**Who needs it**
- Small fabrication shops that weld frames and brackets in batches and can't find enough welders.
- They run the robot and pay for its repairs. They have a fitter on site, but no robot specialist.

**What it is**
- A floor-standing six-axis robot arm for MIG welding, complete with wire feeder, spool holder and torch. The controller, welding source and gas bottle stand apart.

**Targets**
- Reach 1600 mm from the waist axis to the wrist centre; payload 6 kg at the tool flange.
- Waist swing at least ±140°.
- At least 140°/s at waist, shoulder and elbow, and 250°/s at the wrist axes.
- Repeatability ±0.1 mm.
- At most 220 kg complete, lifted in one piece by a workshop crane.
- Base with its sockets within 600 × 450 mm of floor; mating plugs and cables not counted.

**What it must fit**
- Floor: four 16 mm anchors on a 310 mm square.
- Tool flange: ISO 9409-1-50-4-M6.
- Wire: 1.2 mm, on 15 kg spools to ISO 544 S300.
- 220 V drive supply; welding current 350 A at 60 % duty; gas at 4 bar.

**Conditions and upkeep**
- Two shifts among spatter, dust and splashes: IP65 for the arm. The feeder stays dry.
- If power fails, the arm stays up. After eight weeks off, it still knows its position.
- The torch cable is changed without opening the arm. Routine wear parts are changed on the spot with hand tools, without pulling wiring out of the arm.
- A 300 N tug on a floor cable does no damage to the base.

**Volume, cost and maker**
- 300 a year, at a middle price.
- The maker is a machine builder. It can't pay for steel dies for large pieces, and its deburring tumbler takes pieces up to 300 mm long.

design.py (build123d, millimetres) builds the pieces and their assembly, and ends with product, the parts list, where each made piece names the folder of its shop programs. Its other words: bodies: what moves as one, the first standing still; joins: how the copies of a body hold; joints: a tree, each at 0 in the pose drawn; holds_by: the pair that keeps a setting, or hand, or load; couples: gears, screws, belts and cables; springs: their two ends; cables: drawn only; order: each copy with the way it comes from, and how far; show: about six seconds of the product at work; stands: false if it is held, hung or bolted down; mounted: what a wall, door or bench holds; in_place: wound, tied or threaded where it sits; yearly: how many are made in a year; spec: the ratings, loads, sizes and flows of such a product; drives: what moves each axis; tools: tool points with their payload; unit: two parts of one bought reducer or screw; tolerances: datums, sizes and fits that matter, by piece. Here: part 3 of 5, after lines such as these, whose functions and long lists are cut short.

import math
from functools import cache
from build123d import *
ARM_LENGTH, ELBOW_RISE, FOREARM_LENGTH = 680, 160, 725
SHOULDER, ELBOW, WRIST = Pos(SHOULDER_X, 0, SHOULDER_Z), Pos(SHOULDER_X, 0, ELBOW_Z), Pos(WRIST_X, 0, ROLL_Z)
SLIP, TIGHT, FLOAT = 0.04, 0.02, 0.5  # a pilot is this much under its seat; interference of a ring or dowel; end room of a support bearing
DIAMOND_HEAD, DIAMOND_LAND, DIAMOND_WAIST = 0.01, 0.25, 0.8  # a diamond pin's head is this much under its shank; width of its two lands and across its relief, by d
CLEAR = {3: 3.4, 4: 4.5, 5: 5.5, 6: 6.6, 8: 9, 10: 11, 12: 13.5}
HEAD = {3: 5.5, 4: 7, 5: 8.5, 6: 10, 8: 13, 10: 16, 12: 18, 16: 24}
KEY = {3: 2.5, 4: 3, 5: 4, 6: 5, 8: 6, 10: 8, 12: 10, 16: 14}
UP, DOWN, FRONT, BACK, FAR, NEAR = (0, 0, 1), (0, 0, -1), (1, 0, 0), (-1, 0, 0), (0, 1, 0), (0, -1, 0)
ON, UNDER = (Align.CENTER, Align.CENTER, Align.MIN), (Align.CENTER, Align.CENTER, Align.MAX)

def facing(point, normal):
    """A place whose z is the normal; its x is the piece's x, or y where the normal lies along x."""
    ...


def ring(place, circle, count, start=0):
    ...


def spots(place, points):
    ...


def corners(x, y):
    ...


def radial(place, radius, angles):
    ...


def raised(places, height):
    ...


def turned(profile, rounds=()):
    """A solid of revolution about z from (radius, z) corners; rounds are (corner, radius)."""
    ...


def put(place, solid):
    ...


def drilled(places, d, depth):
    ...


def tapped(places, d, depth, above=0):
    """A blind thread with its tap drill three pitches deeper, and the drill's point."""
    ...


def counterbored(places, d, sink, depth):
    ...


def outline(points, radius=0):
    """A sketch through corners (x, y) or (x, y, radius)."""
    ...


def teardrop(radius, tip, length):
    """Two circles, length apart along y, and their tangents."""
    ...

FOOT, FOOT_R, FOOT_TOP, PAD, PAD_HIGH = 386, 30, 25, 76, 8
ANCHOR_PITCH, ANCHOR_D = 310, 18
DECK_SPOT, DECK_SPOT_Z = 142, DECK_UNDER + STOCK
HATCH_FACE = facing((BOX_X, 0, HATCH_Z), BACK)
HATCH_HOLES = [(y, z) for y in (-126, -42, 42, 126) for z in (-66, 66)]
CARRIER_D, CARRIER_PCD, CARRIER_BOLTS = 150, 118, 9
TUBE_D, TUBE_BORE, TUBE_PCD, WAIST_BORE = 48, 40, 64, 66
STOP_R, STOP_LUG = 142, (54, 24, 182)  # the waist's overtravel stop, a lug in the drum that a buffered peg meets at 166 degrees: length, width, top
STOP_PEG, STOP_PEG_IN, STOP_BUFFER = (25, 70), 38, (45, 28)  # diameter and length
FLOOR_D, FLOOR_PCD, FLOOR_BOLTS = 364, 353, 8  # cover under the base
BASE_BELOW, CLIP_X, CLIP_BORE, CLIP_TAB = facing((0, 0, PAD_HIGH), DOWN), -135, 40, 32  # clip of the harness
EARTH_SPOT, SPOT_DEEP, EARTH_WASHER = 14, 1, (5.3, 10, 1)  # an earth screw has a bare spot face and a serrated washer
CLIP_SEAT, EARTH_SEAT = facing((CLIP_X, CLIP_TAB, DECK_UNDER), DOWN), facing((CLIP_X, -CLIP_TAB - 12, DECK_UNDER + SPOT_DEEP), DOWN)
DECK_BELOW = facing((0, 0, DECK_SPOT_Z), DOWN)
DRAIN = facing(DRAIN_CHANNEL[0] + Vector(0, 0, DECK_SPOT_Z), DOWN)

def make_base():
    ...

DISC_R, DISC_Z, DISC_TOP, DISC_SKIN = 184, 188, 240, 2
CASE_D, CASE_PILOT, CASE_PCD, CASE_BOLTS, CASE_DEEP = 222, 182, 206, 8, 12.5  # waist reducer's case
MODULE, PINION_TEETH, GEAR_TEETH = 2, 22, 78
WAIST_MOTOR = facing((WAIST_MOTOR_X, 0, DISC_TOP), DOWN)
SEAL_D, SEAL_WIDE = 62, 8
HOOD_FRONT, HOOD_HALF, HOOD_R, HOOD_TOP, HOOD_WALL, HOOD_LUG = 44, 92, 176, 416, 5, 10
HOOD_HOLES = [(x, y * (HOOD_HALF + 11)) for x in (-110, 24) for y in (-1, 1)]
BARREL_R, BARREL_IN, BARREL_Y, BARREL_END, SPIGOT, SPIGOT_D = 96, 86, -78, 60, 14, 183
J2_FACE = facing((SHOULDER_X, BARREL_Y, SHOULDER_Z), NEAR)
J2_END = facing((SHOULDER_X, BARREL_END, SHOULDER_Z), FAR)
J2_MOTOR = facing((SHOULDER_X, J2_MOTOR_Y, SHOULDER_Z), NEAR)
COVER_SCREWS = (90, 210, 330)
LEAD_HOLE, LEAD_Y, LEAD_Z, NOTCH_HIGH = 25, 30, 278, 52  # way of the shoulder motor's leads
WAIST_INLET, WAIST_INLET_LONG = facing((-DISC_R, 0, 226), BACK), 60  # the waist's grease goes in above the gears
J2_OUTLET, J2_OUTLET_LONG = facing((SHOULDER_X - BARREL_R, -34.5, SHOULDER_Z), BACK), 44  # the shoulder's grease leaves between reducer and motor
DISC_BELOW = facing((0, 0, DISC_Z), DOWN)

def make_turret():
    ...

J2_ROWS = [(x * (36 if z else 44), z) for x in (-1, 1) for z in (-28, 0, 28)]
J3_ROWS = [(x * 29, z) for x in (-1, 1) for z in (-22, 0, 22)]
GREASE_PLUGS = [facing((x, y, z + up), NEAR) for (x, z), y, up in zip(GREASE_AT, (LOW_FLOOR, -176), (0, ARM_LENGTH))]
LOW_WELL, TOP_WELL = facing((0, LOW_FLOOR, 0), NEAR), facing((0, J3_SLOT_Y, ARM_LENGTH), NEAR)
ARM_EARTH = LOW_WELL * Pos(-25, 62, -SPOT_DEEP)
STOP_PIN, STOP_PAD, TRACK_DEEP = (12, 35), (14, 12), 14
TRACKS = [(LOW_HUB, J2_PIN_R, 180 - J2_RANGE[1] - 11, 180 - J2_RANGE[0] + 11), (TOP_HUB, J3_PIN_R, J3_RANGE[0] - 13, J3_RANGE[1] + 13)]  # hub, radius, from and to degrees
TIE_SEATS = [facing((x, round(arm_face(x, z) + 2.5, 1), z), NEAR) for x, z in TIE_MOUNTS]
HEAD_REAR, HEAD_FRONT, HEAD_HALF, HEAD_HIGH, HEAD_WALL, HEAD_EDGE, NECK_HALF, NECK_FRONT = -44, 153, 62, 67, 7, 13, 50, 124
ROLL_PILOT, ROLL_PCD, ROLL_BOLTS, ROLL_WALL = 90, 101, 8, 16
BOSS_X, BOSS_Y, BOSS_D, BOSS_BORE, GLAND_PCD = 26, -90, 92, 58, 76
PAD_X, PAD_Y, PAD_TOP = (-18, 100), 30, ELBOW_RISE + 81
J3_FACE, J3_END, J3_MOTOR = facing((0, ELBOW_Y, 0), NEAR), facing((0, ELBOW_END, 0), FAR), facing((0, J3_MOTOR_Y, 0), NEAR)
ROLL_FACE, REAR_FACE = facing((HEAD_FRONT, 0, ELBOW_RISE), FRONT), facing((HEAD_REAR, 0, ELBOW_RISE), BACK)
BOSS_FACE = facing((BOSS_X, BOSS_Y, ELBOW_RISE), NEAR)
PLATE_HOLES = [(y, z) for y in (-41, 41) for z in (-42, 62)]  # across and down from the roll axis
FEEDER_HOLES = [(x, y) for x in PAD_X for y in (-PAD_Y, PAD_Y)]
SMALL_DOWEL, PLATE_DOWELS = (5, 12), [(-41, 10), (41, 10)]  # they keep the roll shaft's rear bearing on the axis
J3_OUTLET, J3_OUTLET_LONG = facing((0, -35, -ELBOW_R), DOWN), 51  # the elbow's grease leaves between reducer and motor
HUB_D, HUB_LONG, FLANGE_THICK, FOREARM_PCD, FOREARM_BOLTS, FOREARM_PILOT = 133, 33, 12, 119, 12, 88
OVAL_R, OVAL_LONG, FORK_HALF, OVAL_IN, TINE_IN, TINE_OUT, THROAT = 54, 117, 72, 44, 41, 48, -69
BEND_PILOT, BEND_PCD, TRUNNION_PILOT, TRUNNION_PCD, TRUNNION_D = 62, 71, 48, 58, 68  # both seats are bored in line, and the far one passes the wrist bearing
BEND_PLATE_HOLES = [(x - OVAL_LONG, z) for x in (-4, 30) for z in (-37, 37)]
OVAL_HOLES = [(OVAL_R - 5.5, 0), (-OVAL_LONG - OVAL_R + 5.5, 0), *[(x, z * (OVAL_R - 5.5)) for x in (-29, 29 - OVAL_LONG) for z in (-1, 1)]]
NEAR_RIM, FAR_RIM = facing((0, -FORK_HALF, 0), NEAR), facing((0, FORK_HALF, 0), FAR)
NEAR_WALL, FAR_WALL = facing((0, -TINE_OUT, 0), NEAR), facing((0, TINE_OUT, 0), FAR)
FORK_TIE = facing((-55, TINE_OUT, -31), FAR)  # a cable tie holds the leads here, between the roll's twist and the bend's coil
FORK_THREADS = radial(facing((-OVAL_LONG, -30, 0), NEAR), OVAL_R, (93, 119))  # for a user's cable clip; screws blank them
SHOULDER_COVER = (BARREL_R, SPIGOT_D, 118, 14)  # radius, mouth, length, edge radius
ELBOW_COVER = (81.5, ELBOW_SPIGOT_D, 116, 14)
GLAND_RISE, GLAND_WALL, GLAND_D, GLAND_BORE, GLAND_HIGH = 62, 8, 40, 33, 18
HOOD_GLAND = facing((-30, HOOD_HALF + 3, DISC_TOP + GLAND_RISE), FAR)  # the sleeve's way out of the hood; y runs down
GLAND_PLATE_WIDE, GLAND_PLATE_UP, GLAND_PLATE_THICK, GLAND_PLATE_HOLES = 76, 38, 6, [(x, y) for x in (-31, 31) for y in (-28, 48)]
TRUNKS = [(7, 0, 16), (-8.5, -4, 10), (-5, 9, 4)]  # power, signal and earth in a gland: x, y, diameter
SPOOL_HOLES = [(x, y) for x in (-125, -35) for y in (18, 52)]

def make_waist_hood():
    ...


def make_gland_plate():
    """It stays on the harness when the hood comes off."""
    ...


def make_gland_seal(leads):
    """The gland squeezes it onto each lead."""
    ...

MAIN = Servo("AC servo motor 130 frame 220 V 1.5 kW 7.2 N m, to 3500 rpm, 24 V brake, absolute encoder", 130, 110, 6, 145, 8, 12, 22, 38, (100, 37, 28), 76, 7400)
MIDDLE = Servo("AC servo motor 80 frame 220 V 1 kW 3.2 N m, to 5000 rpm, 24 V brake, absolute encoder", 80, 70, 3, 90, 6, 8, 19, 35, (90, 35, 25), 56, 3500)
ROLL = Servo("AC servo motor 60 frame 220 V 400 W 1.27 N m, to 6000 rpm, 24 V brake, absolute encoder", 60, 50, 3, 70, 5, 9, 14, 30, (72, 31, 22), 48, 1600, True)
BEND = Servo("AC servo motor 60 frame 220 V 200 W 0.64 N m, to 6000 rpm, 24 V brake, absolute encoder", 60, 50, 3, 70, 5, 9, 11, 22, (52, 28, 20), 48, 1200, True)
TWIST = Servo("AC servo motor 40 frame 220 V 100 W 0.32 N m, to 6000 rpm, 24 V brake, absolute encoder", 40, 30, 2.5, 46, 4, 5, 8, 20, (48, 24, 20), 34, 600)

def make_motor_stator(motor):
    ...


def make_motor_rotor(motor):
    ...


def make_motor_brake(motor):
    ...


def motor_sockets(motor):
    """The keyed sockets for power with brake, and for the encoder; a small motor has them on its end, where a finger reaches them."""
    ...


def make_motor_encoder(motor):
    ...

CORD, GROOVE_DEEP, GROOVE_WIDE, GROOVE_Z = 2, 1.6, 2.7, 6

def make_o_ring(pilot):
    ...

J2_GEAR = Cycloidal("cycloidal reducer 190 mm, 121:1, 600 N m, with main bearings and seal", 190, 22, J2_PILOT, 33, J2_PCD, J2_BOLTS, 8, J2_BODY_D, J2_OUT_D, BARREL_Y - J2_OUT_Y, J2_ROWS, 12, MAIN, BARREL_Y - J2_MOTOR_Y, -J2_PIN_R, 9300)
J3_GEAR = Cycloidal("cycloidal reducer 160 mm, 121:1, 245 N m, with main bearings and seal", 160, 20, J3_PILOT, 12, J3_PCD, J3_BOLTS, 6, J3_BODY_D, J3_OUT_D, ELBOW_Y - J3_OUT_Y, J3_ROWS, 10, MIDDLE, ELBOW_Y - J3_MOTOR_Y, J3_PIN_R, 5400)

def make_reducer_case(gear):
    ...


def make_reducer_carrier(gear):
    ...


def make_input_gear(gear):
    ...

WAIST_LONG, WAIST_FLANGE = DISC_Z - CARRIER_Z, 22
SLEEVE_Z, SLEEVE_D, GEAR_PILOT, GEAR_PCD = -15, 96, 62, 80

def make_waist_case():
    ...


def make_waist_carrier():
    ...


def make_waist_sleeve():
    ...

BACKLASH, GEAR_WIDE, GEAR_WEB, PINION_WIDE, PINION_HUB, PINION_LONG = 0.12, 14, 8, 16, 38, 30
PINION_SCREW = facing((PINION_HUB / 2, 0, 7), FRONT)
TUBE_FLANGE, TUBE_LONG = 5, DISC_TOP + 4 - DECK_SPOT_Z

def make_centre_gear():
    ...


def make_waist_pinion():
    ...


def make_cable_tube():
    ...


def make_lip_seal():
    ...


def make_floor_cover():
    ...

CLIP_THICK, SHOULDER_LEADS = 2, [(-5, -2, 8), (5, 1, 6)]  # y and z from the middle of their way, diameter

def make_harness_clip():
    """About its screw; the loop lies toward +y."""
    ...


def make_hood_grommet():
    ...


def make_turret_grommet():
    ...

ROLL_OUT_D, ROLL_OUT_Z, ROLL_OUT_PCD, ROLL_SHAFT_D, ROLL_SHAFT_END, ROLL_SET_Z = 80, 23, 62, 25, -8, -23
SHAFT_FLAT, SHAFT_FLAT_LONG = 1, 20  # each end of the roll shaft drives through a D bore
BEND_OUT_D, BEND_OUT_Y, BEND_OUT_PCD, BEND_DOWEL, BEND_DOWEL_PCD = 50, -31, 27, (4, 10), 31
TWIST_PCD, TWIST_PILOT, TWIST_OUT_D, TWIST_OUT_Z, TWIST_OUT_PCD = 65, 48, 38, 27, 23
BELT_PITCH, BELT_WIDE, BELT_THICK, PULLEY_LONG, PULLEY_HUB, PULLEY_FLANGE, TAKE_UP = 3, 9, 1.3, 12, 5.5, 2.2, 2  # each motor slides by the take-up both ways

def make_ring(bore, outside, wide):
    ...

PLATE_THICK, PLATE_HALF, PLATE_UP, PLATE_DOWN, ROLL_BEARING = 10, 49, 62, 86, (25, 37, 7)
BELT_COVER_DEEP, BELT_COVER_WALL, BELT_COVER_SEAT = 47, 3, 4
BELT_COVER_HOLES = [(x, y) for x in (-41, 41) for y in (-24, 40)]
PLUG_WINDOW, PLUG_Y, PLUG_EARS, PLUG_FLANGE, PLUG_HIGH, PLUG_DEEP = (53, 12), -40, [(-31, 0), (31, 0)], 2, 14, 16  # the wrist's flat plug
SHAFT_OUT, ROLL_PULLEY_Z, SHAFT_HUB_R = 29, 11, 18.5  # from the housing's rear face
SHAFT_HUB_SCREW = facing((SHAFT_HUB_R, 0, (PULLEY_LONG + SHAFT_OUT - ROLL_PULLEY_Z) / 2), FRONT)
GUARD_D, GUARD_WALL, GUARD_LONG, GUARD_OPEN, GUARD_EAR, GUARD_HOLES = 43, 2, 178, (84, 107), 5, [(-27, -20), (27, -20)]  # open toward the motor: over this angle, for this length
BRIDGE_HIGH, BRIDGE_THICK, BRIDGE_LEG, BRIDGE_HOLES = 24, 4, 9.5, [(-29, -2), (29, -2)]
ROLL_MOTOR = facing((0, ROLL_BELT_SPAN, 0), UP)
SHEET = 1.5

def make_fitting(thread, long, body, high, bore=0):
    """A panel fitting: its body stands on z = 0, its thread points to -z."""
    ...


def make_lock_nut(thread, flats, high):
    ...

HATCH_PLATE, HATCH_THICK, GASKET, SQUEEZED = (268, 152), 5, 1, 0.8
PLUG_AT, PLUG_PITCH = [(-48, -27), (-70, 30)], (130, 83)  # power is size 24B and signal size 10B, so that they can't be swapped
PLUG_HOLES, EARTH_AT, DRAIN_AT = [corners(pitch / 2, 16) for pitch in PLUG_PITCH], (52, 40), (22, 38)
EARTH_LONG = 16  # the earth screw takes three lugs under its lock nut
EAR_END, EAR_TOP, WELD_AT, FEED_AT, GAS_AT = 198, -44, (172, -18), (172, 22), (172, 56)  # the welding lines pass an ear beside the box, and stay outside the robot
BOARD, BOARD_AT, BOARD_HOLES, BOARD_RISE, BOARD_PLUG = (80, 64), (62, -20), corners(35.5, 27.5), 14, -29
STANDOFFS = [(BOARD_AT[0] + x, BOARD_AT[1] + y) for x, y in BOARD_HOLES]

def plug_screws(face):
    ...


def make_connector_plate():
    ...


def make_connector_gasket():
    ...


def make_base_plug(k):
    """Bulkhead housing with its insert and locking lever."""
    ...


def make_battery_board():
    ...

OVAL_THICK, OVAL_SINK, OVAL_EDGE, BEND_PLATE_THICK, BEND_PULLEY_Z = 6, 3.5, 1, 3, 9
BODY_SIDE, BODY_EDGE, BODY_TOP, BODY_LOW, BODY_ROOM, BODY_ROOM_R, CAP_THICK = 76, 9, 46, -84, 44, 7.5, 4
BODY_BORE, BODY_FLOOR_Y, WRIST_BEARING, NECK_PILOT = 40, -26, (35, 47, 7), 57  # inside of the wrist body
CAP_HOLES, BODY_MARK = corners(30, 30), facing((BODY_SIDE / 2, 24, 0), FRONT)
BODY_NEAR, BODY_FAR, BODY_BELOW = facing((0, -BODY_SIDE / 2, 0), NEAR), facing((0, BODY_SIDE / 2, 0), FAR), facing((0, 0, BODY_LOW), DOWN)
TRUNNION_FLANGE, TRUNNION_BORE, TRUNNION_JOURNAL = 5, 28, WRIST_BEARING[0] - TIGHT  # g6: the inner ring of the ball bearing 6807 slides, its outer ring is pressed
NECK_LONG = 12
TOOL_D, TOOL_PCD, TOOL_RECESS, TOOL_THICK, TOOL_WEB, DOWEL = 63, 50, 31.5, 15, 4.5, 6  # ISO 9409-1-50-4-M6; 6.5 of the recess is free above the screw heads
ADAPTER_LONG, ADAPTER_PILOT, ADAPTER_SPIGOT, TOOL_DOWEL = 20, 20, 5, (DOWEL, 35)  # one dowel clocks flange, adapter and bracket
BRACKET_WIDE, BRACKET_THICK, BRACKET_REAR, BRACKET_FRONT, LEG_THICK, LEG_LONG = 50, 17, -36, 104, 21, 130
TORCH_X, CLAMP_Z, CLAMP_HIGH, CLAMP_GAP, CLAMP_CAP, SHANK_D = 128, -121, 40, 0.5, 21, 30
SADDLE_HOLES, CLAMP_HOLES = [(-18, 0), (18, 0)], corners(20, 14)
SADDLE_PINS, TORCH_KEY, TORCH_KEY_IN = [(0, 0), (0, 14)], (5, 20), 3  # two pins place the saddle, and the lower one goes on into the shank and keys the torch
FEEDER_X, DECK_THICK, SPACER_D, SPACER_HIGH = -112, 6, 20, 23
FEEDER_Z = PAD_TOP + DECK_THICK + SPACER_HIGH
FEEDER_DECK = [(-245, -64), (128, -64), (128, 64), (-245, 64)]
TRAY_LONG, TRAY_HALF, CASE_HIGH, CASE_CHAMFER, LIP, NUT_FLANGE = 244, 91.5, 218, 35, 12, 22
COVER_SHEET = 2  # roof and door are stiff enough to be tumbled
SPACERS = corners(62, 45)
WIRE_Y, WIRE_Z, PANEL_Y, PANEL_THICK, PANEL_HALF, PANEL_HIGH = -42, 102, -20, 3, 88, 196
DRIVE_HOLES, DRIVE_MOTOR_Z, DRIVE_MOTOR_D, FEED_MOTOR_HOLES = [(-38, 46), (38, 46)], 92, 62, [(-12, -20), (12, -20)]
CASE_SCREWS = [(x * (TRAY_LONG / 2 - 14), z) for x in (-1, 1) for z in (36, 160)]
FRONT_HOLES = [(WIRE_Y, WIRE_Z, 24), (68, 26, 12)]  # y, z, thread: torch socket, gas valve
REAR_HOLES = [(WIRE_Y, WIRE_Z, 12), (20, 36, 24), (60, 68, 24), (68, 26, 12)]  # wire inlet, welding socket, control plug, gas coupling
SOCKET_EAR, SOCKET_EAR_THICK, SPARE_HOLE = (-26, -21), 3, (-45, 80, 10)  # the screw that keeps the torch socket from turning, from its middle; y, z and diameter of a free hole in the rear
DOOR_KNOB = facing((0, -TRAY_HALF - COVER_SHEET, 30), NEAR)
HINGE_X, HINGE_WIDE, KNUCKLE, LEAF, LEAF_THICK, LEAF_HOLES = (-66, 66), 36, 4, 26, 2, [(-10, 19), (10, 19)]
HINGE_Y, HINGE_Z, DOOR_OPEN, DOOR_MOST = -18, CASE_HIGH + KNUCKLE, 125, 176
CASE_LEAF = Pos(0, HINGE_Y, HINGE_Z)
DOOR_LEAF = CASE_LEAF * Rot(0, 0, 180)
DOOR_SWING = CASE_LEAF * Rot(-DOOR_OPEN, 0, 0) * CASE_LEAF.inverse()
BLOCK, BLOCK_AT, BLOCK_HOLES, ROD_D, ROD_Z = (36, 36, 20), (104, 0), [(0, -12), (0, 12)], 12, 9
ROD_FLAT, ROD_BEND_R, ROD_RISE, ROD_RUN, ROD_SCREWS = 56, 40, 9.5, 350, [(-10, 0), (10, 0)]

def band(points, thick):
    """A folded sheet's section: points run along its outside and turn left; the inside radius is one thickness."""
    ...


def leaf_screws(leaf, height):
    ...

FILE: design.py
def make_feeder_deck():
    top = Pos(0, 0, DECK_THICK)
    with BuildPart() as part:
        extrude(outline(FEEDER_DECK, 8), DECK_THICK)
        drilled(spots(top, FEEDER_HOLES), CLEAR[6], DECK_THICK)
        drilled(spots(top * Pos(FEEDER_X, 0), SPACERS), CLEAR[6], DECK_THICK)
        drilled(spots(top * Pos(*BLOCK_AT), BLOCK_HOLES), 5, DECK_THICK)
    return part.part


def make_spacer():
    with BuildPart() as part:
        Cylinder(SPACER_D / 2, SPACER_HIGH, align=ON)
        drilled([Pos(0, 0, SPACER_HIGH), facing((0, 0, 0), DOWN)], 6, 10)
    return part.part


@cache
def feeder_tray():
    x, y, top, edge = TRAY_LONG / 2, TRAY_HALF - 2 * SHEET, CASE_HIGH - COVER_SHEET, CASE_HIGH - CASE_CHAMFER
    eave = edge + SHEET
    with BuildPart() as part:
        extrude(Plane.XZ * band([(-x, top), (-x, 0), (x, 0), (x, top)], SHEET), y, both=True)
        extrude(Plane.YZ * outline([(-y, 0), (y, 0), (y, eave), (y - top + eave, top), (top - eave - y, top), (-y, eave)]), x, both=True, mode=Mode.INTERSECT)
        for flange in ([(x - LIP, -TRAY_HALF), (x, -TRAY_HALF), (x, 2 - y)], [(-x, 2 - y), (-x, -TRAY_HALF), (LIP - x, -TRAY_HALF)], [(x, y - 2), (x, TRAY_HALF), (x - NUT_FLANGE, TRAY_HALF)], [(NUT_FLANGE - x, TRAY_HALF), (-x, TRAY_HALF), (-x, y - 2)]):
            extrude(Pos(0, 0, LIP + 2) * band(flange, SHEET), edge - LIP - 4, dir=UP)
        extrude(Plane.YZ * band([(-TRAY_HALF, LIP), (-TRAY_HALF, 0), (2 - y, 0)], SHEET), x - 8, both=True)
        drilled(spots(Pos(0, 0, SHEET), SPACERS), CLEAR[6], SHEET)
        drilled([facing((u, TRAY_HALF, z), FAR) for u, z in CASE_SCREWS], 5.4, SHEET)
        for end, way, holes in ((x, FRONT, FRONT_HOLES), (-x, BACK, REAR_HOLES)):
            for u, z, d in holes:
                drilled([facing((end, u, z), way)], d + 0.4, SHEET)
        drilled([facing((x, WIRE_Y, WIRE_Z), FRONT) * Pos(*SOCKET_EAR)], 5.4, SHEET)
        drilled([facing((-x, *SPARE_HOLE[:2]), BACK)], SPARE_HOLE[2], SHEET)
    return part.part


def tray_half(side):
    """The tray is parted in the middle, so that each wall clears the brake's ram"""
    with BuildPart() as part:
        add(feeder_tray())
        split(bisect_by=Plane((side * 0.25, 0, 0), z_dir=(side, 0, 0)))
    return part.part


def make_feeder_front():
    return tray_half(1)


def make_feeder_rear():
    return tray_half(-1)


def make_feeder_roof():
    y = TRAY_HALF + COVER_SHEET
    with BuildPart() as part:
        extrude(Plane.YZ * band([(y, 0), (y, CASE_HIGH - CASE_CHAMFER), (y - CASE_CHAMFER, CASE_HIGH), (HINGE_Y + 1, CASE_HIGH)], COVER_SHEET), TRAY_LONG / 2, both=True)
        drilled([facing((x, y, z), FAR) for x, z in CASE_SCREWS], CLEAR[4], COVER_SHEET)
        drilled(leaf_screws(CASE_LEAF, 0), 5.4, COVER_SHEET)
    return part.part


def make_feeder_door():
    """As it lies when shut."""
    y = -TRAY_HALF - COVER_SHEET
    with BuildPart() as part:
        extrude(Plane.YZ * band([(HINGE_Y - 1, CASE_HIGH), (y + CASE_CHAMFER, CASE_HIGH), (y, CASE_HIGH - CASE_CHAMFER), (y, 2)], COVER_SHEET), TRAY_LONG / 2, both=True)
        drilled(leaf_screws(DOOR_LEAF, 0), 5.4, COVER_SHEET)
        drilled([DOOR_KNOB], CLEAR[4], COVER_SHEET)
    return part.part


def make_door_knob():
    with BuildPart() as part:
        add(turned([(0, 0), (6, 0), (5, 10), (10, 13), (10, 20), (0, 20)], [(3, 1.5), (4, 3)]))
        drilled([facing((0, 0, 0), DOWN)], 4, 9)
    return part.part


@cache
def make_hinge_leaf(forked):
    """The pin lies along x; the leaf reaches to +y."""
    third = HINGE_WIDE / 3
    with BuildPart() as part:
        with Locations((0, 0, -KNUCKLE)):
            Box(HINGE_WIDE, LEAF, LEAF_THICK, align=(Align.CENTER, Align.MIN, Align.MIN))
        with Locations(Rot(0, 90, 0)):
            Cylinder(KNUCKLE, HINGE_WIDE)
        with Locations(*([(0, 0)] if forked else [(-third - 0.95, 0), (third + 0.95, 0)])):
            Box(third + (0 if forked else 2), 2 * KNUCKLE + 2, 2 * KNUCKLE + 2, mode=Mode.SUBTRACT)
        with Locations(Rot(0, 90, 0)):
            Cylinder(2 if forked else 2.02, HINGE_WIDE, mode=Mode.ADD if forked else Mode.SUBTRACT)
        drilled(spots(Pos(0, 0, LEAF_THICK - KNUCKLE), LEAF_HOLES), CLEAR[4], LEAF_THICK)
    return part.part


def make_drive_panel():
    with BuildPart() as part:
        extrude(Plane.YZ * band([(PANEL_Y, PANEL_HIGH), (PANEL_Y, SHEET), (SPACERS[0][1] + 14, SHEET)], PANEL_THICK), PANEL_HALF, both=True)
        drilled([facing((0, PANEL_Y, DRIVE_MOTOR_Z), NEAR)], DRIVE_MOTOR_D + 2, PANEL_THICK)
        drilled([facing((x, PANEL_Y, z), NEAR) for x, z in DRIVE_HOLES], CLEAR[6], PANEL_THICK)
        drilled(spots(Pos(0, 0, SHEET + PANEL_THICK), SPACERS[:2]), CLEAR[6], PANEL_THICK)
    return part.part


# The wire drive stands on the panel: x along the wire, y up, z toward the door.
ROLL_PITCH, FEED_ROLL_D, WIRE_OUT, TENSION_X = 58, 40, PANEL_Y - WIRE_Y, 64
AXLE_ENDS = [Pos(x, WIRE_Z + y, WIRE_OUT + 6) for x, y in corners(ROLL_PITCH / 2, FEED_ROLL_D / 2)[2:]]
TENSION_SEATS = [facing((x, WIRE_Z + 11, WIRE_OUT), FAR) for x in (-TENSION_X, TENSION_X)]


def make_drive_plate():
    with BuildPart() as part:
        extrude(outline([(-74, 30, 20), (74, 30, 20), (74, 132, 6), (52, 134, 10), (30, 152, 22), (-2, 134, 14), (-74, 132, 6)]), 10)
        with BuildSketch(Plane.XY.offset(10)):  # wire guides and the two pressure arms
            with Locations((-TENSION_X, WIRE_Z), (TENSION_X, WIRE_Z)):
                RectangleRounded(20, 22, 4)
            with Locations((0, WIRE_Z)):
                RectangleRounded(14, 12, 3)
        extrude(amount=WIRE_OUT)
        with BuildSketch(Plane.XY.offset(WIRE_OUT + 6)):
            with Locations((-35, WIRE_Z + 20), (35, WIRE_Z + 20)):
                SlotOverall(64, 14)
        extrude(amount=5)
        with Locations((-6, WIRE_Z + 20, 10), (6, WIRE_Z + 20, 10)):
            Box(5, 8, WIRE_OUT - 4, align=ON)
        with Locations(*[(x, WIRE_Z + y, 10) for x, y in corners(ROLL_PITCH / 2, FEED_ROLL_D / 2)]):
            Cylinder(5, WIRE_OUT - 4, align=ON)
        drilled(AXLE_ENDS, 6, 10)
        drilled(TENSION_SEATS, 6, 8)
        drilled([facing((80, WIRE_Z, WIRE_OUT), FRONT)], 3, 160)
        drilled(spots(Pos(0, 0, 10), DRIVE_HOLES), CLEAR[6], 10)
        counterbored(spots(Pos(0, DRIVE_MOTOR_Z, 10), FEED_MOTOR_HOLES), 4, 4.5, 10)
    return part.part


def make_feed_roll():
    r = FEED_ROLL_D / 2 - 0.1
    return turned([(5, 10), (r - 3, 10), (r - 3, WIRE_OUT - 5), (r, WIRE_OUT - 5), (r, WIRE_OUT - 0.7), (r - 0.6, WIRE_OUT), (r, WIRE_OUT + 0.7), (r, WIRE_OUT + 6), (5, WIRE_OUT + 6)])


def make_roll_knob():
    with BuildPart() as part:
        add(turned([(0, -8), (3, -8), (3, 0), (13, 0), (13, 18), (0, 18)], [(4, 3)]))
        with PolarLocations(14, 8):
            Cylinder(3, 18, align=ON, mode=Mode.SUBTRACT)
    return part.part


def make_tension_knob():
    return turned([(0, -7), (3, -7), (3, 22), (8, 22), (8, 42), (5, 44), (5, 68), (0, 68)], [(6, 2)])


def make_feed_motor():
    with BuildPart() as part:
        add(turned([(0, 0), (DRIVE_MOTOR_D / 2, 0), (DRIVE_MOTOR_D / 2, -78), (22, -78), (22, -94), (0, -94)], [(4, 3)]))
        drilled(spots(Pos(), FEED_MOTOR_HOLES), 4, 9)
    return part.part


def make_torch_socket():
    """Its stem leads the wire from the drive's outlet."""
    with BuildPart() as part:
        extrude(Rot(0, 0, math.degrees(math.atan2(-SOCKET_EAR[0], SOCKET_EAR[1]))) * teardrop(20, 6, math.hypot(*SOCKET_EAR)), SOCKET_EAR_THICK, dir=UP)
        drilled([Pos(0, 0, SOCKET_EAR_THICK)], 24, SOCKET_EAR_THICK)
        drilled([Pos(*SOCKET_EAR, SOCKET_EAR_THICK)], CLEAR[4], SOCKET_EAR_THICK)
        add(make_fitting(24, 16, 46, 26, 4))
        put(Pos(0, 0, TENSION_X + 10.5 - TRAY_LONG / 2), make_ring(4, 10, TRAY_LONG / 2 - TENSION_X - 12))
    return part.part


def make_gas_valve():
    with BuildPart() as part:
        add(make_fitting(12, 14, 22, 8))
        with Locations((0, 0, 8)):
            Box(28, 34, 34, align=ON)
        drilled([Pos(0, 0, 42)], 4, 56)
    return part.part


ROD_END = Pos(ROD_FLAT, 0, ROD_BEND_R) * Rot(0, -ROD_RISE, 0) * Pos(ROD_RUN, 0, -ROD_BEND_R)
TORCH_CABLE_D, STRAP_RISE = 38, 27


def make_rod_block():
    with BuildPart() as part:
        Box(*BLOCK, align=ON)
        drilled([facing((BLOCK[0] / 2, 0, ROD_Z), FRONT)], ROD_D + 0.1, BLOCK[0])
        drilled(spots(Pos(0, 0, BLOCK[2]), BLOCK_HOLES), CLEAR[5], BLOCK[2])
        drilled(spots(Pos(0, 0, BLOCK[2]), ROD_SCREWS), 5, BLOCK[2] - ROD_Z)
    return part.part


def make_hose_rod():
    with BuildPart() as part:
        with BuildLine(Plane.XZ):
            flat = Line((0, 0), (ROD_FLAT, 0))
            bend = JernArc(flat @ 1, flat % 1, ROD_BEND_R, ROD_RISE)
            Line(bend @ 1, (ROD_END.position.X, ROD_END.position.Z))
        with BuildSketch(Plane.YZ):
            Circle(ROD_D / 2)
        sweep()
    return part.part


def make_hose_strap():
    with BuildPart() as part:
        with BuildSketch(Plane.YZ):
            Circle(ROD_D / 2 + 3)
            with Locations((0, STRAP_RISE)):
                Circle(TORCH_CABLE_D / 2 + 3)
                Circle(TORCH_CABLE_D / 2 + 1, mode=Mode.SUBTRACT)
            Circle(ROD_D / 2, mode=Mode.SUBTRACT)
        extrude(amount=7, both=True)
    return part.part


def make_tie_mount():
    with BuildPart() as part:
        add(turned([(0, 0), (10.5, 0), (10.5, 6), (0, 6)], [(2, 2)]))
        counterbored([Pos(0, 0, 6)], 4, 3, 6)
    return part.part


# ---------------------------------------------------------------- spool holder, on the hood
STAND_THICK, STAND_X, STAND_FOOT, SPOOL_AT = 4, (-150, -12), 66, (-66, 582)
GUIDE_ROOT, GUIDE_SLOPE, GUIDE_WIDE, GUIDE_REACH, GUIDE_TAB, GUIDE_THICK = (-122, 544), 136, 76, 228, 84, 4
GUIDE_HOLES, GUIDE_EYE = [(0, -26), (0, 26)], 62
SPOOL_D, SPOOL_WIDE, SPOOL_BORE, SPOOL_BARREL, SPOOL_PIN_R = 300, 103, 51.5, 200, 44.5  # ISO 544 S300: bore 50.5 to 53, drive hole 10 or more
# The spool sits on a turning hub. A spring presses the hub onto a friction washer with 160 N, a drag of 1.9 N m, and the screw in the axle's end sets it
COLLAR, FRICTION_THICK, AXLE_D, SPOOL_HUB_D, SPOOL_THREAD, SPOOL_HUB_ROOM = (60, 10), 2, 20, 50, 45, 38
SPOOL_HUB_Z, SPOOL_HUB_FLANGE, SPOOL_HUB_BORE = COLLAR[1] + FRICTION_THICK, 6, 70
SPOOL_Z, SPOOL_HUB_LONG = SPOOL_HUB_Z + SPOOL_HUB_FLANGE, SPOOL_HUB_FLANGE + SPOOL_WIDE + 14
THRUST_WASHER, SPRING_CAP = (21, 37, 3), (9, 28, 3)  # bore, outside, thickness
SPRING_D, SPRING_WIRE, SPRING_COILS, SPRING_FREE, SPRING_FITTED = 28, 3, 3, 31, 22
SPRING_Z = SPOOL_HUB_Z + SPOOL_HUB_BORE + THRUST_WASHER[2]
AXLE_END = SPRING_Z + SPRING_FITTED - 2
SPINDLE_PROFILE = [(0, 0), (COLLAR[0] / 2 - 0.5, 0), (COLLAR[0] / 2, 0.5), (COLLAR[0] / 2, COLLAR[1]), (AXLE_D / 2 - 0.05, COLLAR[1]), (AXLE_D / 2 - 0.05, AXLE_END - 1), (AXLE_D / 2 - 1, AXLE_END), (0, AXLE_END)]
GUIDE_ARM = facing((GUIDE_ROOT[0], 0, GUIDE_ROOT[1]), NEAR) * Rot(0, 0, GUIDE_SLOPE)
SPINDLE = facing((SPOOL_AT[0], STAND_THICK, SPOOL_AT[1]), FAR)


def make_spool_stand():
    x0, x1 = STAND_X
    with BuildPart() as part:
        extrude(Plane.YZ.offset(x0) * band([(0, SPOOL_AT[1] + 50), (0, HOOD_TOP), (STAND_FOOT, HOOD_TOP)], STAND_THICK), x1 - x0, dir=FRONT)
        extrude(Plane.XZ * outline([(x0, HOOD_TOP, 0), (x1, HOOD_TOP, 0), (x1, SPOOL_AT[1] + 42, 40), (SPOOL_AT[0] - 16, SPOOL_AT[1] + 42, 30), (x0, GUIDE_ROOT[1], 20)]), 100, both=True, mode=Mode.INTERSECT)
        drilled(spots(Pos(0, 0, HOOD_TOP + STAND_THICK), SPOOL_HOLES), CLEAR[6], STAND_THICK)
        drilled([SPINDLE], CLEAR[12], STAND_THICK)
        drilled(spots(GUIDE_ARM, GUIDE_HOLES), CLEAR[6], STAND_THICK)
    return part.part


def make_guide_arm():
    with BuildPart() as part:
        extrude(Plane.XZ * band([(GUIDE_REACH, -GUIDE_TAB), (GUIDE_REACH, GUIDE_THICK), (-14, GUIDE_THICK)], GUIDE_THICK), GUIDE_WIDE / 2, both=True)
        drilled(spots(Pos(0, 0, GUIDE_THICK), GUIDE_HOLES), CLEAR[6], GUIDE_THICK)
        drilled([facing((GUIDE_REACH, 0, -GUIDE_EYE), FRONT)], 12.4, GUIDE_THICK)
    return part.part


def make_spool_spindle():
    with BuildPart() as part:
        add(turned(SPINDLE_PROFILE))
        tapped([facing((0, 0, 0), DOWN)], 12, 25)
        tapped([Pos(0, 0, AXLE_END)], 8, 25)
    return part.part


def make_spool_hub():
    """Its nose tapers over 10, and guides the spool on."""
    r, nose, bore, end = SPOOL_HUB_D / 2, SPOOL_THREAD / 2, AXLE_D / 2 + 0.1, SPOOL_HUB_LONG
    with BuildPart() as part:
        add(turned([(bore, 0), (52, 0), (52, SPOOL_HUB_FLANGE), (r, SPOOL_HUB_FLANGE), (r, end - 26), (nose, end - 16), (nose, end - 1.5), (nose - 1.5, end), (SPOOL_HUB_ROOM / 2, end),
                    (SPOOL_HUB_ROOM / 2, SPOOL_HUB_BORE), (bore, SPOOL_HUB_BORE)]))
        put(Pos(SPOOL_PIN_R, 0, SPOOL_HUB_FLANGE), turned([(0, 0), (4.75, 0), (4.75, 13), (3, 16), (0, 16)]))
    return part.part


def make_brake_spring():
    return make_ring(SPRING_D - 2 * SPRING_WIRE, SPRING_D, SPRING_FITTED)


def make_spool():
    r, bore, barrel, w = SPOOL_D / 2, SPOOL_BORE / 2, SPOOL_BARREL / 2, SPOOL_WIDE
    with BuildPart() as part:
        add(turned([(bore, 0), (bore + 4, 0), (bore + 4, w / 2 - 2), (barrel - 4, w / 2 - 2), (barrel - 4, 0), (r, 0), (r, 4), (barrel, 4), (barrel, w - 4), (r, w - 4), (r, w), (barrel - 4, w), (barrel - 4, w / 2 + 2),
                    (bore + 4, w / 2 + 2), (bore + 4, w), (bore, w)]))
        put(Pos(SPOOL_PIN_R, 0), make_ring(10.5, 16, w / 2))
    return part.part


def make_spool_knob():
    with BuildPart() as part:
        add(turned([(SPOOL_THREAD / 2, 0), (38, 0), (38, 4), (36, 5), (36, 16), (SPOOL_THREAD / 2, 16)], [(4, 2)]))
        with Locations((0, 0, 5)), PolarLocations(40, 6):
            Cylinder(9, 12, align=ON, mode=Mode.SUBTRACT)
    return part.part

# ---------------------------------------------------------------- screws
@cache
def make_screw(standard, d, length):
    r = d / 2
    shank = [(0, -length), (r - min(0.12 * d, 0.6), -length), (r, min(0.12 * d, 0.6) - length)]
    head, top = {
        "ISO4762": ([(r, 0), (HEAD[d] / 2, 0), (HEAD[d] / 2, 0.9 * d), (0.45 * HEAD[d], d), (0, d)], d),
        "ISO7380": ([(r, 0), (0.95 * d, 0), (0.95 * d, 0.08 * d), (0.86 * d, 0.22 * d), (0.39 * d, 0.55 * d), (0, 0.55 * d)], 0.55 * d),
        "ISO10642": ([(r, -0.62 * d), (1.12 * d, 0), (0, 0)], 0),
        "ISO4026": ([(r, 0), (0, 0)], 0)}[standard]
    with BuildPart() as part:
        add(turned(shank + head))
        with BuildSketch(Plane.XY.offset(top)):
            RegularPolygon(KEY[d] / 2 if standard == "ISO4762" else 0.3 * d if standard != "ISO4026" else 0.25 * d, 6, major_radius=False)
        extrude(amount=-0.5 * d if standard == "ISO4762" else -0.35 * d, mode=Mode.SUBTRACT)
    return part.part


def make_nut():
    """M6 with a nylon insert."""
    with BuildPart() as part:
        add(make_lock_nut(6, 10, 5.2))
        add(turned([(3, 5.2), (4.7, 5.2), (4, 7), (3, 7)]))
    return part.part


def make_clinch_nut():
    return turned([(2, -0.9), (2.7, -0.9), (2.7, 0), (3.95, 0), (3.95, 2), (2, 2)])


def make_dowel(d, long):
    return turned([(0, 0), (0.4 * d, 0), (d / 2, 0.1 * d), (d / 2, long - 0.1 * d), (0.4 * d, long), (0, long)])


def make_diamond_pin(d, long):
    """Its round lower half is pressed in. The head bears on two lands along x, and is relieved along y, toward the pilot."""
    r, head, lead, land, waist = d / 2, (d - DIAMOND_HEAD) / 2, 0.1 * d, DIAMOND_LAND * d / 2, DIAMOND_WAIST * d / 2
    with BuildPart() as part:
        add(turned([(0, 0), (r - lead, 0), (r, lead), (r, long / 2), (head, long / 2), (head, long - lead), (head - lead, long), (0, long)]))
        with BuildSketch(Plane.XY.offset(long / 2)):
            x = math.sqrt(head**2 - land**2)
            Circle(d)
            add(outline([(0, waist), (x, land), (r + lead, 0), (x, -land), (0, -waist), (-x, -land), (-r - lead, 0), (-x, land)]), mode=Mode.SUBTRACT)
        extrude(amount=long / 2, mode=Mode.SUBTRACT)
    return part.part


def make_stop_pad():
    return turned([(0, 0), (STOP_PAD[0] / 2 - SLIP, 0), (STOP_PAD[0] / 2 - SLIP, STOP_PAD[1]), (0, STOP_PAD[1])])


# ---------------------------------------------------------------- where the pieces stand
PLATE = HATCH_FACE * Pos(0, 0, SQUEEZED)
PLATE_TOP = PLATE * Pos(0, 0, HATCH_THICK)
BOARD_PLACE = PLATE_TOP * Pos(*BOARD_AT, -BOARD_RISE) * Rot(180, 0, 0)
GEAR = Pos(0, 0, DISC_Z - SLEEVE_Z)
WAIST_ROTOR = WAIST_MOTOR * Rot(0, 0, 180 / PINION_TEETH)
PINION = WAIST_ROTOR * Pos(0, 0, MAIN.shaft_long - PINION_LONG)
J2_SERVO, J2_INPUT = J2_MOTOR * Rot(0, 0, 180), J2_FACE * Rot(0, 0, 180)
J3_UNIT, J3_SERVO = ELBOW * J3_FACE, ELBOW * J3_MOTOR * Rot(0, 0, 90)
J4_UNIT, J4_PLATE = ELBOW * ROLL_FACE, ELBOW * REAR_FACE
J4_SERVO = J4_PLATE * ROLL_MOTOR * Rot(0, 0, 180)
PLATE_BACK = J4_PLATE * Pos(0, 0, PLATE_THICK)
WRIST_PLUG = PLATE_BACK * Pos(0, PLUG_Y)  # parts the wrist's leads, so that the roll belt can be changed
J4_PULLEYS = raised([J4_PLATE, J4_SERVO], ROLL_PULLEY_Z)
J4_SHAFT = ELBOW * facing((HEAD_FRONT + ROLL_SHAFT_END, 0, ELBOW_RISE), BACK)
J5_UNIT = WRIST * NEAR_WALL
J5_SERVO = J5_UNIT * Pos(-OVAL_LONG, 0, 0) * Rot(0, 0, 180)
J5_PULLEYS = raised([J5_UNIT, J5_SERVO], BEND_PULLEY_Z)
OVALS = [WRIST * NEAR_RIM, WRIST * FAR_RIM]
WRIST_RACE = WRIST * BODY_FAR * Pos(0, 0, -1 - WRIST_BEARING[2])
NECK = WRIST * BODY_BELOW
J6_SERVO, J6_UNIT = NECK * Pos(0, 0, -3) * Rot(0, 0, -90), NECK * Pos(0, 0, NECK_LONG)
TOOL = J6_UNIT * Pos(0, 0, TWIST_OUT_Z)
ADAPTER = TOOL * Pos(0, 0, TOOL_THICK)
HOLDER = ADAPTER * Pos(0, 0, ADAPTER_LONG) * Rot(180, 0, 0)
TORCH = HOLDER * Pos(TORCH_X, 0, CLAMP_Z)
HOSE_FLANGE = ELBOW * BOSS_FACE
DECK, FEEDER = ELBOW * Pos(0, 0, PAD_TOP), ELBOW * Pos(FEEDER_X, 0, FEEDER_Z)
DOOR, DRIVE = FEEDER * DOOR_SWING, FEEDER * facing((0, PANEL_Y, 0), NEAR)
ROD_BLOCK = DECK * Pos(*BLOCK_AT, DECK_THICK)
ROD = ROD_BLOCK * Pos(-BLOCK[0] / 2, 0, ROD_Z)
STRAP = ROD * ROD_END * Pos(-26, 0, 0)
TORCH_SOCKET, GAS_OUTLET = [FEEDER * facing((TRAY_LONG / 2, y, z), FRONT) for y, z, d in FRONT_HOLES]
WIRE_INLET, WELD_SOCKET, CONTROL_PLUG, GAS_INLET = [FEEDER * facing((-TRAY_LONG / 2, y, z), BACK) for y, z, d in REAR_HOLES]
GUIDE_OUTLET = GUIDE_ARM * facing((GUIDE_REACH, 0, -GUIDE_EYE), FRONT)
BASE_WELD, BASE_FEED, BASE_GAS, BASE_DRAIN = spots(PLATE_TOP, [WELD_AT, FEED_AT, GAS_AT, DRAIN_AT])
GLANDS = [HOOD_GLAND * Pos(0, 0, GLAND_PLATE_THICK), HOSE_FLANGE * Pos(0, 0, GLAND_WALL)]
FLIP = Rot(180, 0, 0)
EARTH_SEATS = [EARTH_SEAT, SHOULDER * ARM_EARTH]
TIE_PLACES = [*[SHOULDER * place for place in TIE_SEATS], WRIST * FORK_TIE]
MAIN_UNITS = [(J2_FACE, J2_GEAR), (J3_UNIT, J3_GEAR)]
STOP_PADS = [SHOULDER * hub * Rot(0, 0, angle) * Pos(radius, 0, -TRACK_DEEP) for hub, radius, *ends in TRACKS for angle in ends]
MOTOR_PLUGS = [place * socket for place, motor in ((J4_SERVO, ROLL), (J5_SERVO, BEND), (J6_SERVO, TWIST)) for socket in motor_sockets(motor)]
KEY_SEAT, SADDLE_SEAT = spots(HOLDER * facing((BRACKET_FRONT, 0, CLAMP_Z), FRONT), SADDLE_PINS)
SMALL_DOWELS = raised([*spots(J4_PLATE, PLATE_DOWELS), J4_UNIT * Pos(FOREARM_PCD / 2, 0, HUB_LONG), SADDLE_SEAT], -SMALL_DOWEL[1] / 2)
BEND_PIN = WRIST * facing((0, BEND_OUT_Y + BEND_DOWEL[1] / 2, BEND_DOWEL_PCD / 2), NEAR)  # clocks the bend unit, whose pilot centres it; pressed into the bare wrist body


def behind(place, wall):
    return place * Pos(0, 0, -wall) * FLIP


def on_flat(place, radius, length):
    """A set screw whose tip bears at this radius."""
    return place * facing((radius + length, 0, 0), FRONT)


def motor_screws(place, motor):
    return ring(behind(place, motor.flange), motor.pcd, 4, 45)


def case_screws(place, gear):
    return ring(place * Pos(0, 0, gear.thick - gear.bolt - 0.5), gear.pcd, gear.count, 15)


CAP, BUTTON, SUNK, GRUB = "ISO4762", "ISO7380", "ISO10642", "ISO4026"
PULLEY_MIDDLE, HUB_MIDDLE = Pos(0, 0, PULLEY_LONG / 2), Pos(0, 0, -PULLEY_HUB / 2)
# Screws are set with thread locker, which also seals those that reach a grease room; the compound is not drawn
SCREWS = {  # name: standard, thread, length, body, places
    "Anchor screw": (CAP, 16, FOOT_TOP, "base", [Pos(ANCHOR_PITCH / 2, -ANCHOR_PITCH / 2, FOOT_TOP)]),
    "Carrier screw": (CAP, 10, 30, "base", ring(DECK_BELOW, CARRIER_PCD, CARRIER_BOLTS)),
    "Tube screw": (CAP, 4, 10, "base", ring(DECK_BELOW * Pos(0, 0, TUBE_FLANGE), TUBE_PCD, 4, 45)),
    "Floor cover screw": (BUTTON, 4, 6, "base", ring(BASE_BELOW * Pos(0, 0, SHEET), FLOOR_PCD, FLOOR_BOLTS, 22.5)),
    "Clip screw": (CAP, 5, 8, "base", [CLIP_SEAT * Pos(0, 0, CLIP_THICK)]),
    "Base earth screw": (CAP, 5, 8, "base", raised(EARTH_SEATS[:1], EARTH_WASHER[2])),
    "Connector plate screw": (CAP, 5, 12, "base", spots(PLATE_TOP, HATCH_HOLES)),
    "Plug screw": (CAP, 4, 8, "base", plug_screws(PLATE_TOP * Pos(0, 0, 4))),
    "Earth screw": (CAP, 6, EARTH_LONG, "base", [PLATE_TOP * Pos(*EARTH_AT)]),
    "Board screw": (CAP, 3, 10, "base", spots(BOARD_PLACE * Pos(0, 0, 1.6), BOARD_HOLES)),
    "Centre gear screw": (CAP, 5, 16, "waist input", ring(GEAR * Pos(0, 0, GEAR_WEB), GEAR_PCD, 6)),
    "Waist case screw": (CAP, 8, 35, "turret", ring(DISC_BELOW * Pos(0, 0, WAIST_FLANGE), CASE_PCD, CASE_BOLTS, 22.5)),
    "Waist grease plug": (GRUB, 8, 10, "turret", raised([WAIST_INLET], -1.5)),
    "Shoulder outlet plug": (GRUB, 8, 10, "turret", raised([J2_OUTLET], -1.5)),
    "Pinion set screw": (GRUB, 5, 6, "waist rotor", [on_flat(PINION * Pos(0, 0, PINION_SCREW.position.Z), MAIN.key_r, 6)]),
    "Waist motor screw": (CAP, 8, 25, "turret", motor_screws(WAIST_MOTOR, MAIN)),
    "Hood screw": (CAP, 6, 20, "turret", spots(Pos(0, 0, DISC_TOP + HOOD_LUG), HOOD_HOLES)),
    "Gland plate screw": (BUTTON, 4, 12, "turret", spots(GLANDS[0], GLAND_PLATE_HOLES)),
    "Shoulder case screw": (CAP, 8, 25, "turret", case_screws(J2_FACE, J2_GEAR)),
    "Shoulder motor screw": (CAP, 8, 25, "turret", motor_screws(J2_SERVO, MAIN)),
    "Shoulder input screw": (CAP, 6, 30, "shoulder rotor", [J2_FACE * Pos(0, 0, J2_GEAR.input_top)]),
    "Shoulder cover screw": (SUNK, 4, 10, "turret", radial(J2_END * Pos(0, 0, SPIGOT / 2), SHOULDER_COVER[0] - 0.2, COVER_SCREWS)),
    "Shoulder hub screw": (CAP, 12, 30, "lower arm", spots(SHOULDER * LOW_WELL * Pos(0, 0, -12), J2_ROWS)),
    "Elbow hub screw": (CAP, 10, 40, "lower arm", spots(SHOULDER * TOP_WELL, J3_ROWS)),
    "Grease plug": (GRUB, 8, 10, "lower arm", [SHOULDER * p for p in GREASE_PLUGS]),
    "Arm earth screw": (CAP, 5, 8, "lower arm", raised(EARTH_SEATS[1:], EARTH_WASHER[2])),
    "Tie mount screw": (BUTTON, 4, 8, "lower arm", [SHOULDER * p * Pos(0, 0, 3) for p in TIE_SEATS]),
    "Elbow case screw": (CAP, 6, 25, "elbow", case_screws(J3_UNIT, J3_GEAR)),
    "Elbow motor screw": (CAP, 6, 20, "elbow", motor_screws(J3_SERVO, MIDDLE)),
    "Elbow input screw": (CAP, 6, 30, "elbow rotor", [J3_UNIT * Pos(0, 0, J3_GEAR.input_top)]),
    "Elbow cover screw": (SUNK, 4, 10, "elbow", radial(ELBOW * J3_END * Pos(0, 0, SPIGOT / 2), ELBOW_COVER[0] - 0.2, COVER_SCREWS)),
    "Elbow outlet plug": (GRUB, 8, 10, "elbow", raised([ELBOW * J3_OUTLET], -2)),
    "Roll case screw": (CAP, 4, 16, "elbow", ring(J4_UNIT * Pos(0, 0, 8), ROLL_PCD, ROLL_BOLTS, 22.5)),
    "Roll shaft set screw": (GRUB, 4, 6, "roll input", [on_flat(p, ROLL_SHAFT_D / 2 - SHAFT_FLAT, 6) for p in (J4_UNIT * Pos(0, 0, ROLL_SET_Z), J4_PULLEYS[0] * Pos(0, 0, SHAFT_HUB_SCREW.position.Z))]),
    "Roll pulley set screw": (GRUB, 3, 4, "roll rotor", [on_flat(J4_PULLEYS[1] * HUB_MIDDLE, ROLL.key_r, 4)]),
    "Guard screw": (CAP, 4, 12, "elbow", spots(behind(J4_PLATE, GUARD_EAR), [(x, -y) for x, y in GUARD_HOLES])),
    "Bridge screw": (CAP, 4, 30, "elbow", spots(PLATE_BACK * Pos(0, 0, BRIDGE_HIGH), BRIDGE_HOLES)),
    "Wrist plug screw": (CAP, 3, 10, "elbow", spots(WRIST_PLUG * Pos(0, 0, PLUG_FLANGE), PLUG_EARS)),
    "Roll motor screw": (CAP, 5, 16, "elbow", ring(J4_SERVO * Pos(0, 0, PLATE_THICK), ROLL.pcd, 4, 45)),
    "Roll plate screw": (CAP, 5, 16, "elbow", spots(J4_PLATE * Pos(0, 0, PLATE_THICK - 5.5), PLATE_HOLES)),
    "Belt cover screw": (CAP, 4, 12, "elbow", spots(J4_PLATE * Pos(0, 0, PLATE_THICK + BELT_COVER_SEAT), BELT_COVER_HOLES)),  # set dry with a nylon patch: thread locker would crack the ABS
    "Hose flange screw": (CAP, 4, 12, "elbow", ring(HOSE_FLANGE * Pos(0, 0, GLAND_WALL - 3), GLAND_PCD, 4)),
    "Roll hub screw": (CAP, 5, 20, "forearm", ring(J4_UNIT * Pos(0, 0, HUB_LONG), ROLL_OUT_PCD, 8)),
    "Forearm screw": (CAP, 5, 20, "forearm", ring(J4_UNIT * Pos(0, 0, HUB_LONG + FLANGE_THICK), FOREARM_PCD, FOREARM_BOLTS, 15)),
    "Bend case screw": (CAP, 3, 12, "forearm", ring(J5_UNIT * Pos(0, 0, 6), BEND_PCD, 8, 22.5)),
    "Bend input screw": (BUTTON, 4, 8, "bend input", [J5_PULLEYS[0] * Pos(0, 0, PULLEY_LONG)]),
    "Bend pulley set screw": (GRUB, 3, 4, "bend rotor", [on_flat(J5_PULLEYS[1] * HUB_MIDDLE, BEND.key_r, 4)]),
    "Fork tie screw": (BUTTON, 4, 8, "forearm", [WRIST * FORK_TIE * Pos(0, 0, 3)]),
    "Fork screw": (BUTTON, 4, 6, "forearm", [WRIST * p for p in FORK_THREADS]),
    "Bend motor screw": (CAP, 5, 10, "forearm", ring(J5_SERVO * Pos(0, 0, BEND_PLATE_THICK), BEND.pcd, 4, 45)),
    "Bend plate screw": (CAP, 4, 10, "forearm", spots(J5_UNIT * Pos(0, 0, BEND_PLATE_THICK), BEND_PLATE_HOLES)),
    "Trunnion screw": (CAP, 4, 12, "forearm", ring(WRIST * FAR_WALL * Pos(0, 0, TRUNNION_FLANGE), TRUNNION_PCD, 4, 45)),
    "Oval cover screw": (BUTTON, 4, 12, "forearm", [p for rim in OVALS for p in spots(rim * Pos(0, 0, SQUEEZED + OVAL_THICK - OVAL_SINK), OVAL_HOLES)]),
    "Bend output screw": (CAP, 5, 12, "wrist", ring(WRIST * facing((0, BODY_FLOOR_Y, 0), FAR), BEND_OUT_PCD, 6)),
    "Wrist cap screw": (BUTTON, 3, 10, "wrist", spots(WRIST * Pos(0, 0, BODY_TOP + CAP_THICK), CAP_HOLES)),
    "Twist motor screw": (CAP, 4, 10, "wrist", motor_screws(J6_SERVO, TWIST)),
    "Twist input screw": (CAP, 3, 10, "twist rotor", [J6_UNIT * Pos(0, 0, 8)]),
    "Twist case screw": (CAP, 4, 30, "wrist", ring(J6_UNIT * Pos(0, 0, 8), TWIST_PCD, 6, 30)),
    "Tool flange screw": (CAP, 4, 12, "flange", ring(TOOL * Pos(0, 0, TOOL_WEB), TWIST_OUT_PCD, 6)),
    "Torch bracket screw": (CAP, 6, 50, "flange", ring(behind(HOLDER, BRACKET_THICK), TOOL_PCD, 4, 45)),
    "Saddle screw": (CAP, 6, 30, "flange", spots(HOLDER * facing((BRACKET_FRONT - LEG_THICK, 0, CLAMP_Z), BACK), SADDLE_HOLES)),
    "Clamp screw": (CAP, 4, 25, "flange", spots(TORCH * facing((CLAMP_CAP - 4.5, 0, 0), FRONT), CLAMP_HOLES)),
    "Deck screw": (CAP, 6, 16, "elbow", spots(DECK * Pos(0, 0, DECK_THICK), FEEDER_HOLES)),
    "Spacer screw": (CAP, 6, 14, "elbow", spots(DECK * Pos(FEEDER_X, 0) * FLIP, SPACERS)),
    "Panel screw": (CAP, 6, 12, "elbow", spots(FEEDER * Pos(0, 0, SHEET + PANEL_THICK), SPACERS[:2])),
    "Tray screw": (CAP, 6, 10, "elbow", spots(FEEDER * Pos(0, 0, SHEET), SPACERS[2:])),
    "Feed motor screw": (CAP, 4, 12, "elbow", spots(DRIVE * Pos(0, DRIVE_MOTOR_Z, 5.5), FEED_MOTOR_HOLES)),
    "Wire drive screw": (CAP, 6, 20, "elbow", spots(DRIVE * Pos(0, 0, 10), DRIVE_HOLES)),
    "Roof screw": (BUTTON, 4, 8, "elbow", [FEEDER * facing((x, TRAY_HALF + COVER_SHEET, z), FAR) for x, z in CASE_SCREWS]),
    "Roof hinge screw": (BUTTON, 4, 6, "elbow", [FEEDER * p for p in leaf_screws(CASE_LEAF, LEAF_THICK)]),
    "Door hinge screw": (BUTTON, 4, 6, "door", [DOOR * p for p in leaf_screws(DOOR_LEAF, LEAF_THICK)]),
    "Door knob screw": (BUTTON, 4, 8, "door", [behind(DOOR * DOOR_KNOB, COVER_SHEET)]),
    "Socket screw": (BUTTON, 4, 8, "elbow", [TORCH_SOCKET * Pos(*SOCKET_EAR, SOCKET_EAR_THICK)]),
    "Rod block screw": (CAP, 5, 25, "elbow", spots(ROD_BLOCK * Pos(0, 0, BLOCK[2]), BLOCK_HOLES)),
    "Rod set screw": (GRUB, 5, 5, "elbow", spots(ROD_BLOCK * Pos(0, 0, ROD_Z + ROD_D / 2 + 5), ROD_SCREWS)),
    "Spool stand screw": (CAP, 6, 12, "turret", spots(Pos(0, 0, HOOD_TOP + STAND_THICK), SPOOL_HOLES)),
    "Guide arm screw": (CAP, 6, 16, "turret", spots(GUIDE_ARM * Pos(0, 0, GUIDE_THICK), GUIDE_HOLES)),
    "Spindle screw": (CAP, 12, 25, "turret", [behind(SPINDLE, STAND_THICK)]),
    "Brake screw": (CAP, 8, 25, "turret", [SPINDLE * Pos(0, 0, SPRING_Z + SPRING_FITTED + SPRING_CAP[2])]),  # a nylon patch keeps its setting
}
PAINTED_SCREWS = ("Shoulder hub screw", "Elbow hub screw", "Forearm screw", "Fork screw", "Hood screw", "Shoulder cover screw", "Elbow cover screw")
BRIGHT_SCREWS = ("Wire drive screw", "Feed motor screw", "Roof hinge screw", "Door hinge screw", "Door knob screw", "Panel screw", "Tray screw", "Socket screw", "Guide arm screw", "Spindle screw", "Earth screw", "Base earth screw", "Arm earth screw")
TRAY_NUTS = [FEEDER * facing((x, TRAY_HALF - SHEET, z), NEAR) for x, z in CASE_SCREWS]
ROOF_NUTS, DOOR_NUTS = [FEEDER * p * FLIP for p in leaf_screws(CASE_LEAF, -COVER_SHEET)], [DOOR * p * FLIP for p in leaf_screws(DOOR_LEAF, -COVER_SHEET)]
SOCKET_NUT = behind(TORCH_SOCKET * Pos(*SOCKET_EAR), SHEET)
SMALL_NUTS = [GAS_OUTLET, behind(WIRE_INLET, SHEET), behind(GAS_INLET, SHEET), behind(GUIDE_OUTLET, GUIDE_THICK), behind(BASE_GAS, HATCH_THICK), behind(BASE_DRAIN, HATCH_THICK)]
LARGE_NUTS = [*[behind(p, SHEET) for p in (TORCH_SOCKET, WELD_SOCKET, CONTROL_PLUG)], *[behind(p, HATCH_THICK) for p in (BASE_WELD, BASE_FEED)]]
NUTS = [behind(PLATE_TOP * Pos(*EARTH_AT), HATCH_THICK), *[behind(p, PANEL_THICK) for p in spots(DRIVE, DRIVE_HOLES)], *[behind(p, STAND_THICK) for p in spots(GUIDE_ARM, GUIDE_HOLES)]]
ROLL_PLACES = [DRIVE * Pos(x, WIRE_Z + y) for x, y in corners(ROLL_PITCH / 2, FEED_ROLL_D / 2)]
ROLL_RACES, WRIST_RACES = (28.8, 29), (39, 41.5)  # where the inner ring ends and the outer ring starts


def screws(name):
    standard, d, length, body, places = SCREWS[name]
    return [place * make_screw(standard, d, length) for place in places]


if __name__ == "__main__":
    assembly = Compound(children=[
        Pos() * make_base(),  # Base-1
        BASE_BELOW * make_floor_cover(),  # Floor cover-1
        CLIP_SEAT * make_harness_clip(),  # Harness clip-1
        DECK_BELOW * FLIP * make_cable_tube(),  # Cable tube-1
        Pos(0, 0, DECK_SPOT_Z + GROOVE_Z) * make_o_ring(TUBE_D),  # Tube O ring-1
        HATCH_FACE * make_connector_gasket(),  # Connector gasket-1
        PLATE * make_connector_plate(),  # Connector plate-1
        PLATE_TOP * Pos(*PLUG_AT[0]) * Rot(0, 0, 180) * make_base_plug(0),  # Power plug-1
        PLATE_TOP * Pos(*PLUG_AT[1]) * make_base_plug(1),  # Signal plug-1
        DRAIN * make_fitting(8, 8, 12, 16, 4),  # Drain nipple-1
        BASE_DRAIN * make_fitting(12, 12, 16, 14),  # Drain union-1
        *[place * make_ring(*EARTH_WASHER) for place in EARTH_SEATS],  # Earth washer
        *[place * FLIP * make_ring(3, 4.2, BOARD_RISE) for place in spots(PLATE_TOP, STANDOFFS)],  # Standoff
        BOARD_PLACE * make_battery_board(),  # Battery board-1
        DISC_BELOW * make_waist_carrier(),  # Waist reducer carrier-1
        DISC_BELOW * make_waist_case(),  # Waist reducer case-1
        DISC_BELOW * make_waist_sleeve(),  # Waist reducer input-1
        DISC_BELOW * Pos(0, 0, -GROOVE_Z) * make_o_ring(CASE_PILOT),  # Waist O ring-1
        GEAR * make_centre_gear(),  # Centre gear-1
        Pos() * make_turret(),  # Turret-1
        DISC_BELOW * Pos(STOP_R, 0, -STOP_PEG_IN) * make_dowel(*STOP_PEG),  # Stop peg-1
        DISC_BELOW * Pos(STOP_R, 0) * make_ring(STOP_PEG[0] + 0.1, *STOP_BUFFER),  # Stop buffer-1
        Pos(0, 0, DISC_TOP - SEAL_WIDE) * make_lip_seal(),  # Lip seal-1
        WAIST_MOTOR * make_motor_stator(MAIN),  # Main motor stator-1
        WAIST_ROTOR * make_motor_rotor(MAIN),  # Main motor rotor-1
        WAIST_MOTOR * make_motor_brake(MAIN),  # Main motor brake-1
        WAIST_MOTOR * make_motor_encoder(MAIN),  # Main motor encoder-1
        PINION * make_waist_pinion(),  # Waist pinion-1
        Pos() * make_waist_hood(),  # Waist hood-1
        Pos(HOOD_FRONT - 3, LEAD_Y, LEAD_Z) * make_hood_grommet(),  # Hood grommet-1
        Pos(HOOD_FRONT + 13, LEAD_Y, LEAD_Z) * make_turret_grommet(),  # Turret grommet-1
        HOOD_GLAND * make_gland_plate(),  # Gland plate-1
        *[place * make_fitting(GLAND_D, 17, 50, GLAND_HIGH, GLAND_BORE) for place in GLANDS],  # Sleeve gland
        GLANDS[0] * make_gland_seal(TRUNKS),  # Hood gland seal-1
        GLANDS[1] * make_gland_seal(TRUNKS[:2]),  # Elbow gland seal-1
        *[place * FLIP * Rot(0, 0, 30) * make_lock_nut(GLAND_D, 46, 6) for place in (HOOD_GLAND, HOSE_FLANGE)],  # Gland nut
        J2_FACE * make_reducer_case(J2_GEAR),  # Shoulder reducer case-1
        J2_FACE * make_reducer_carrier(J2_GEAR),  # Shoulder reducer carrier-1
        J2_INPUT * make_input_gear(J2_GEAR),  # Shoulder input gear-1
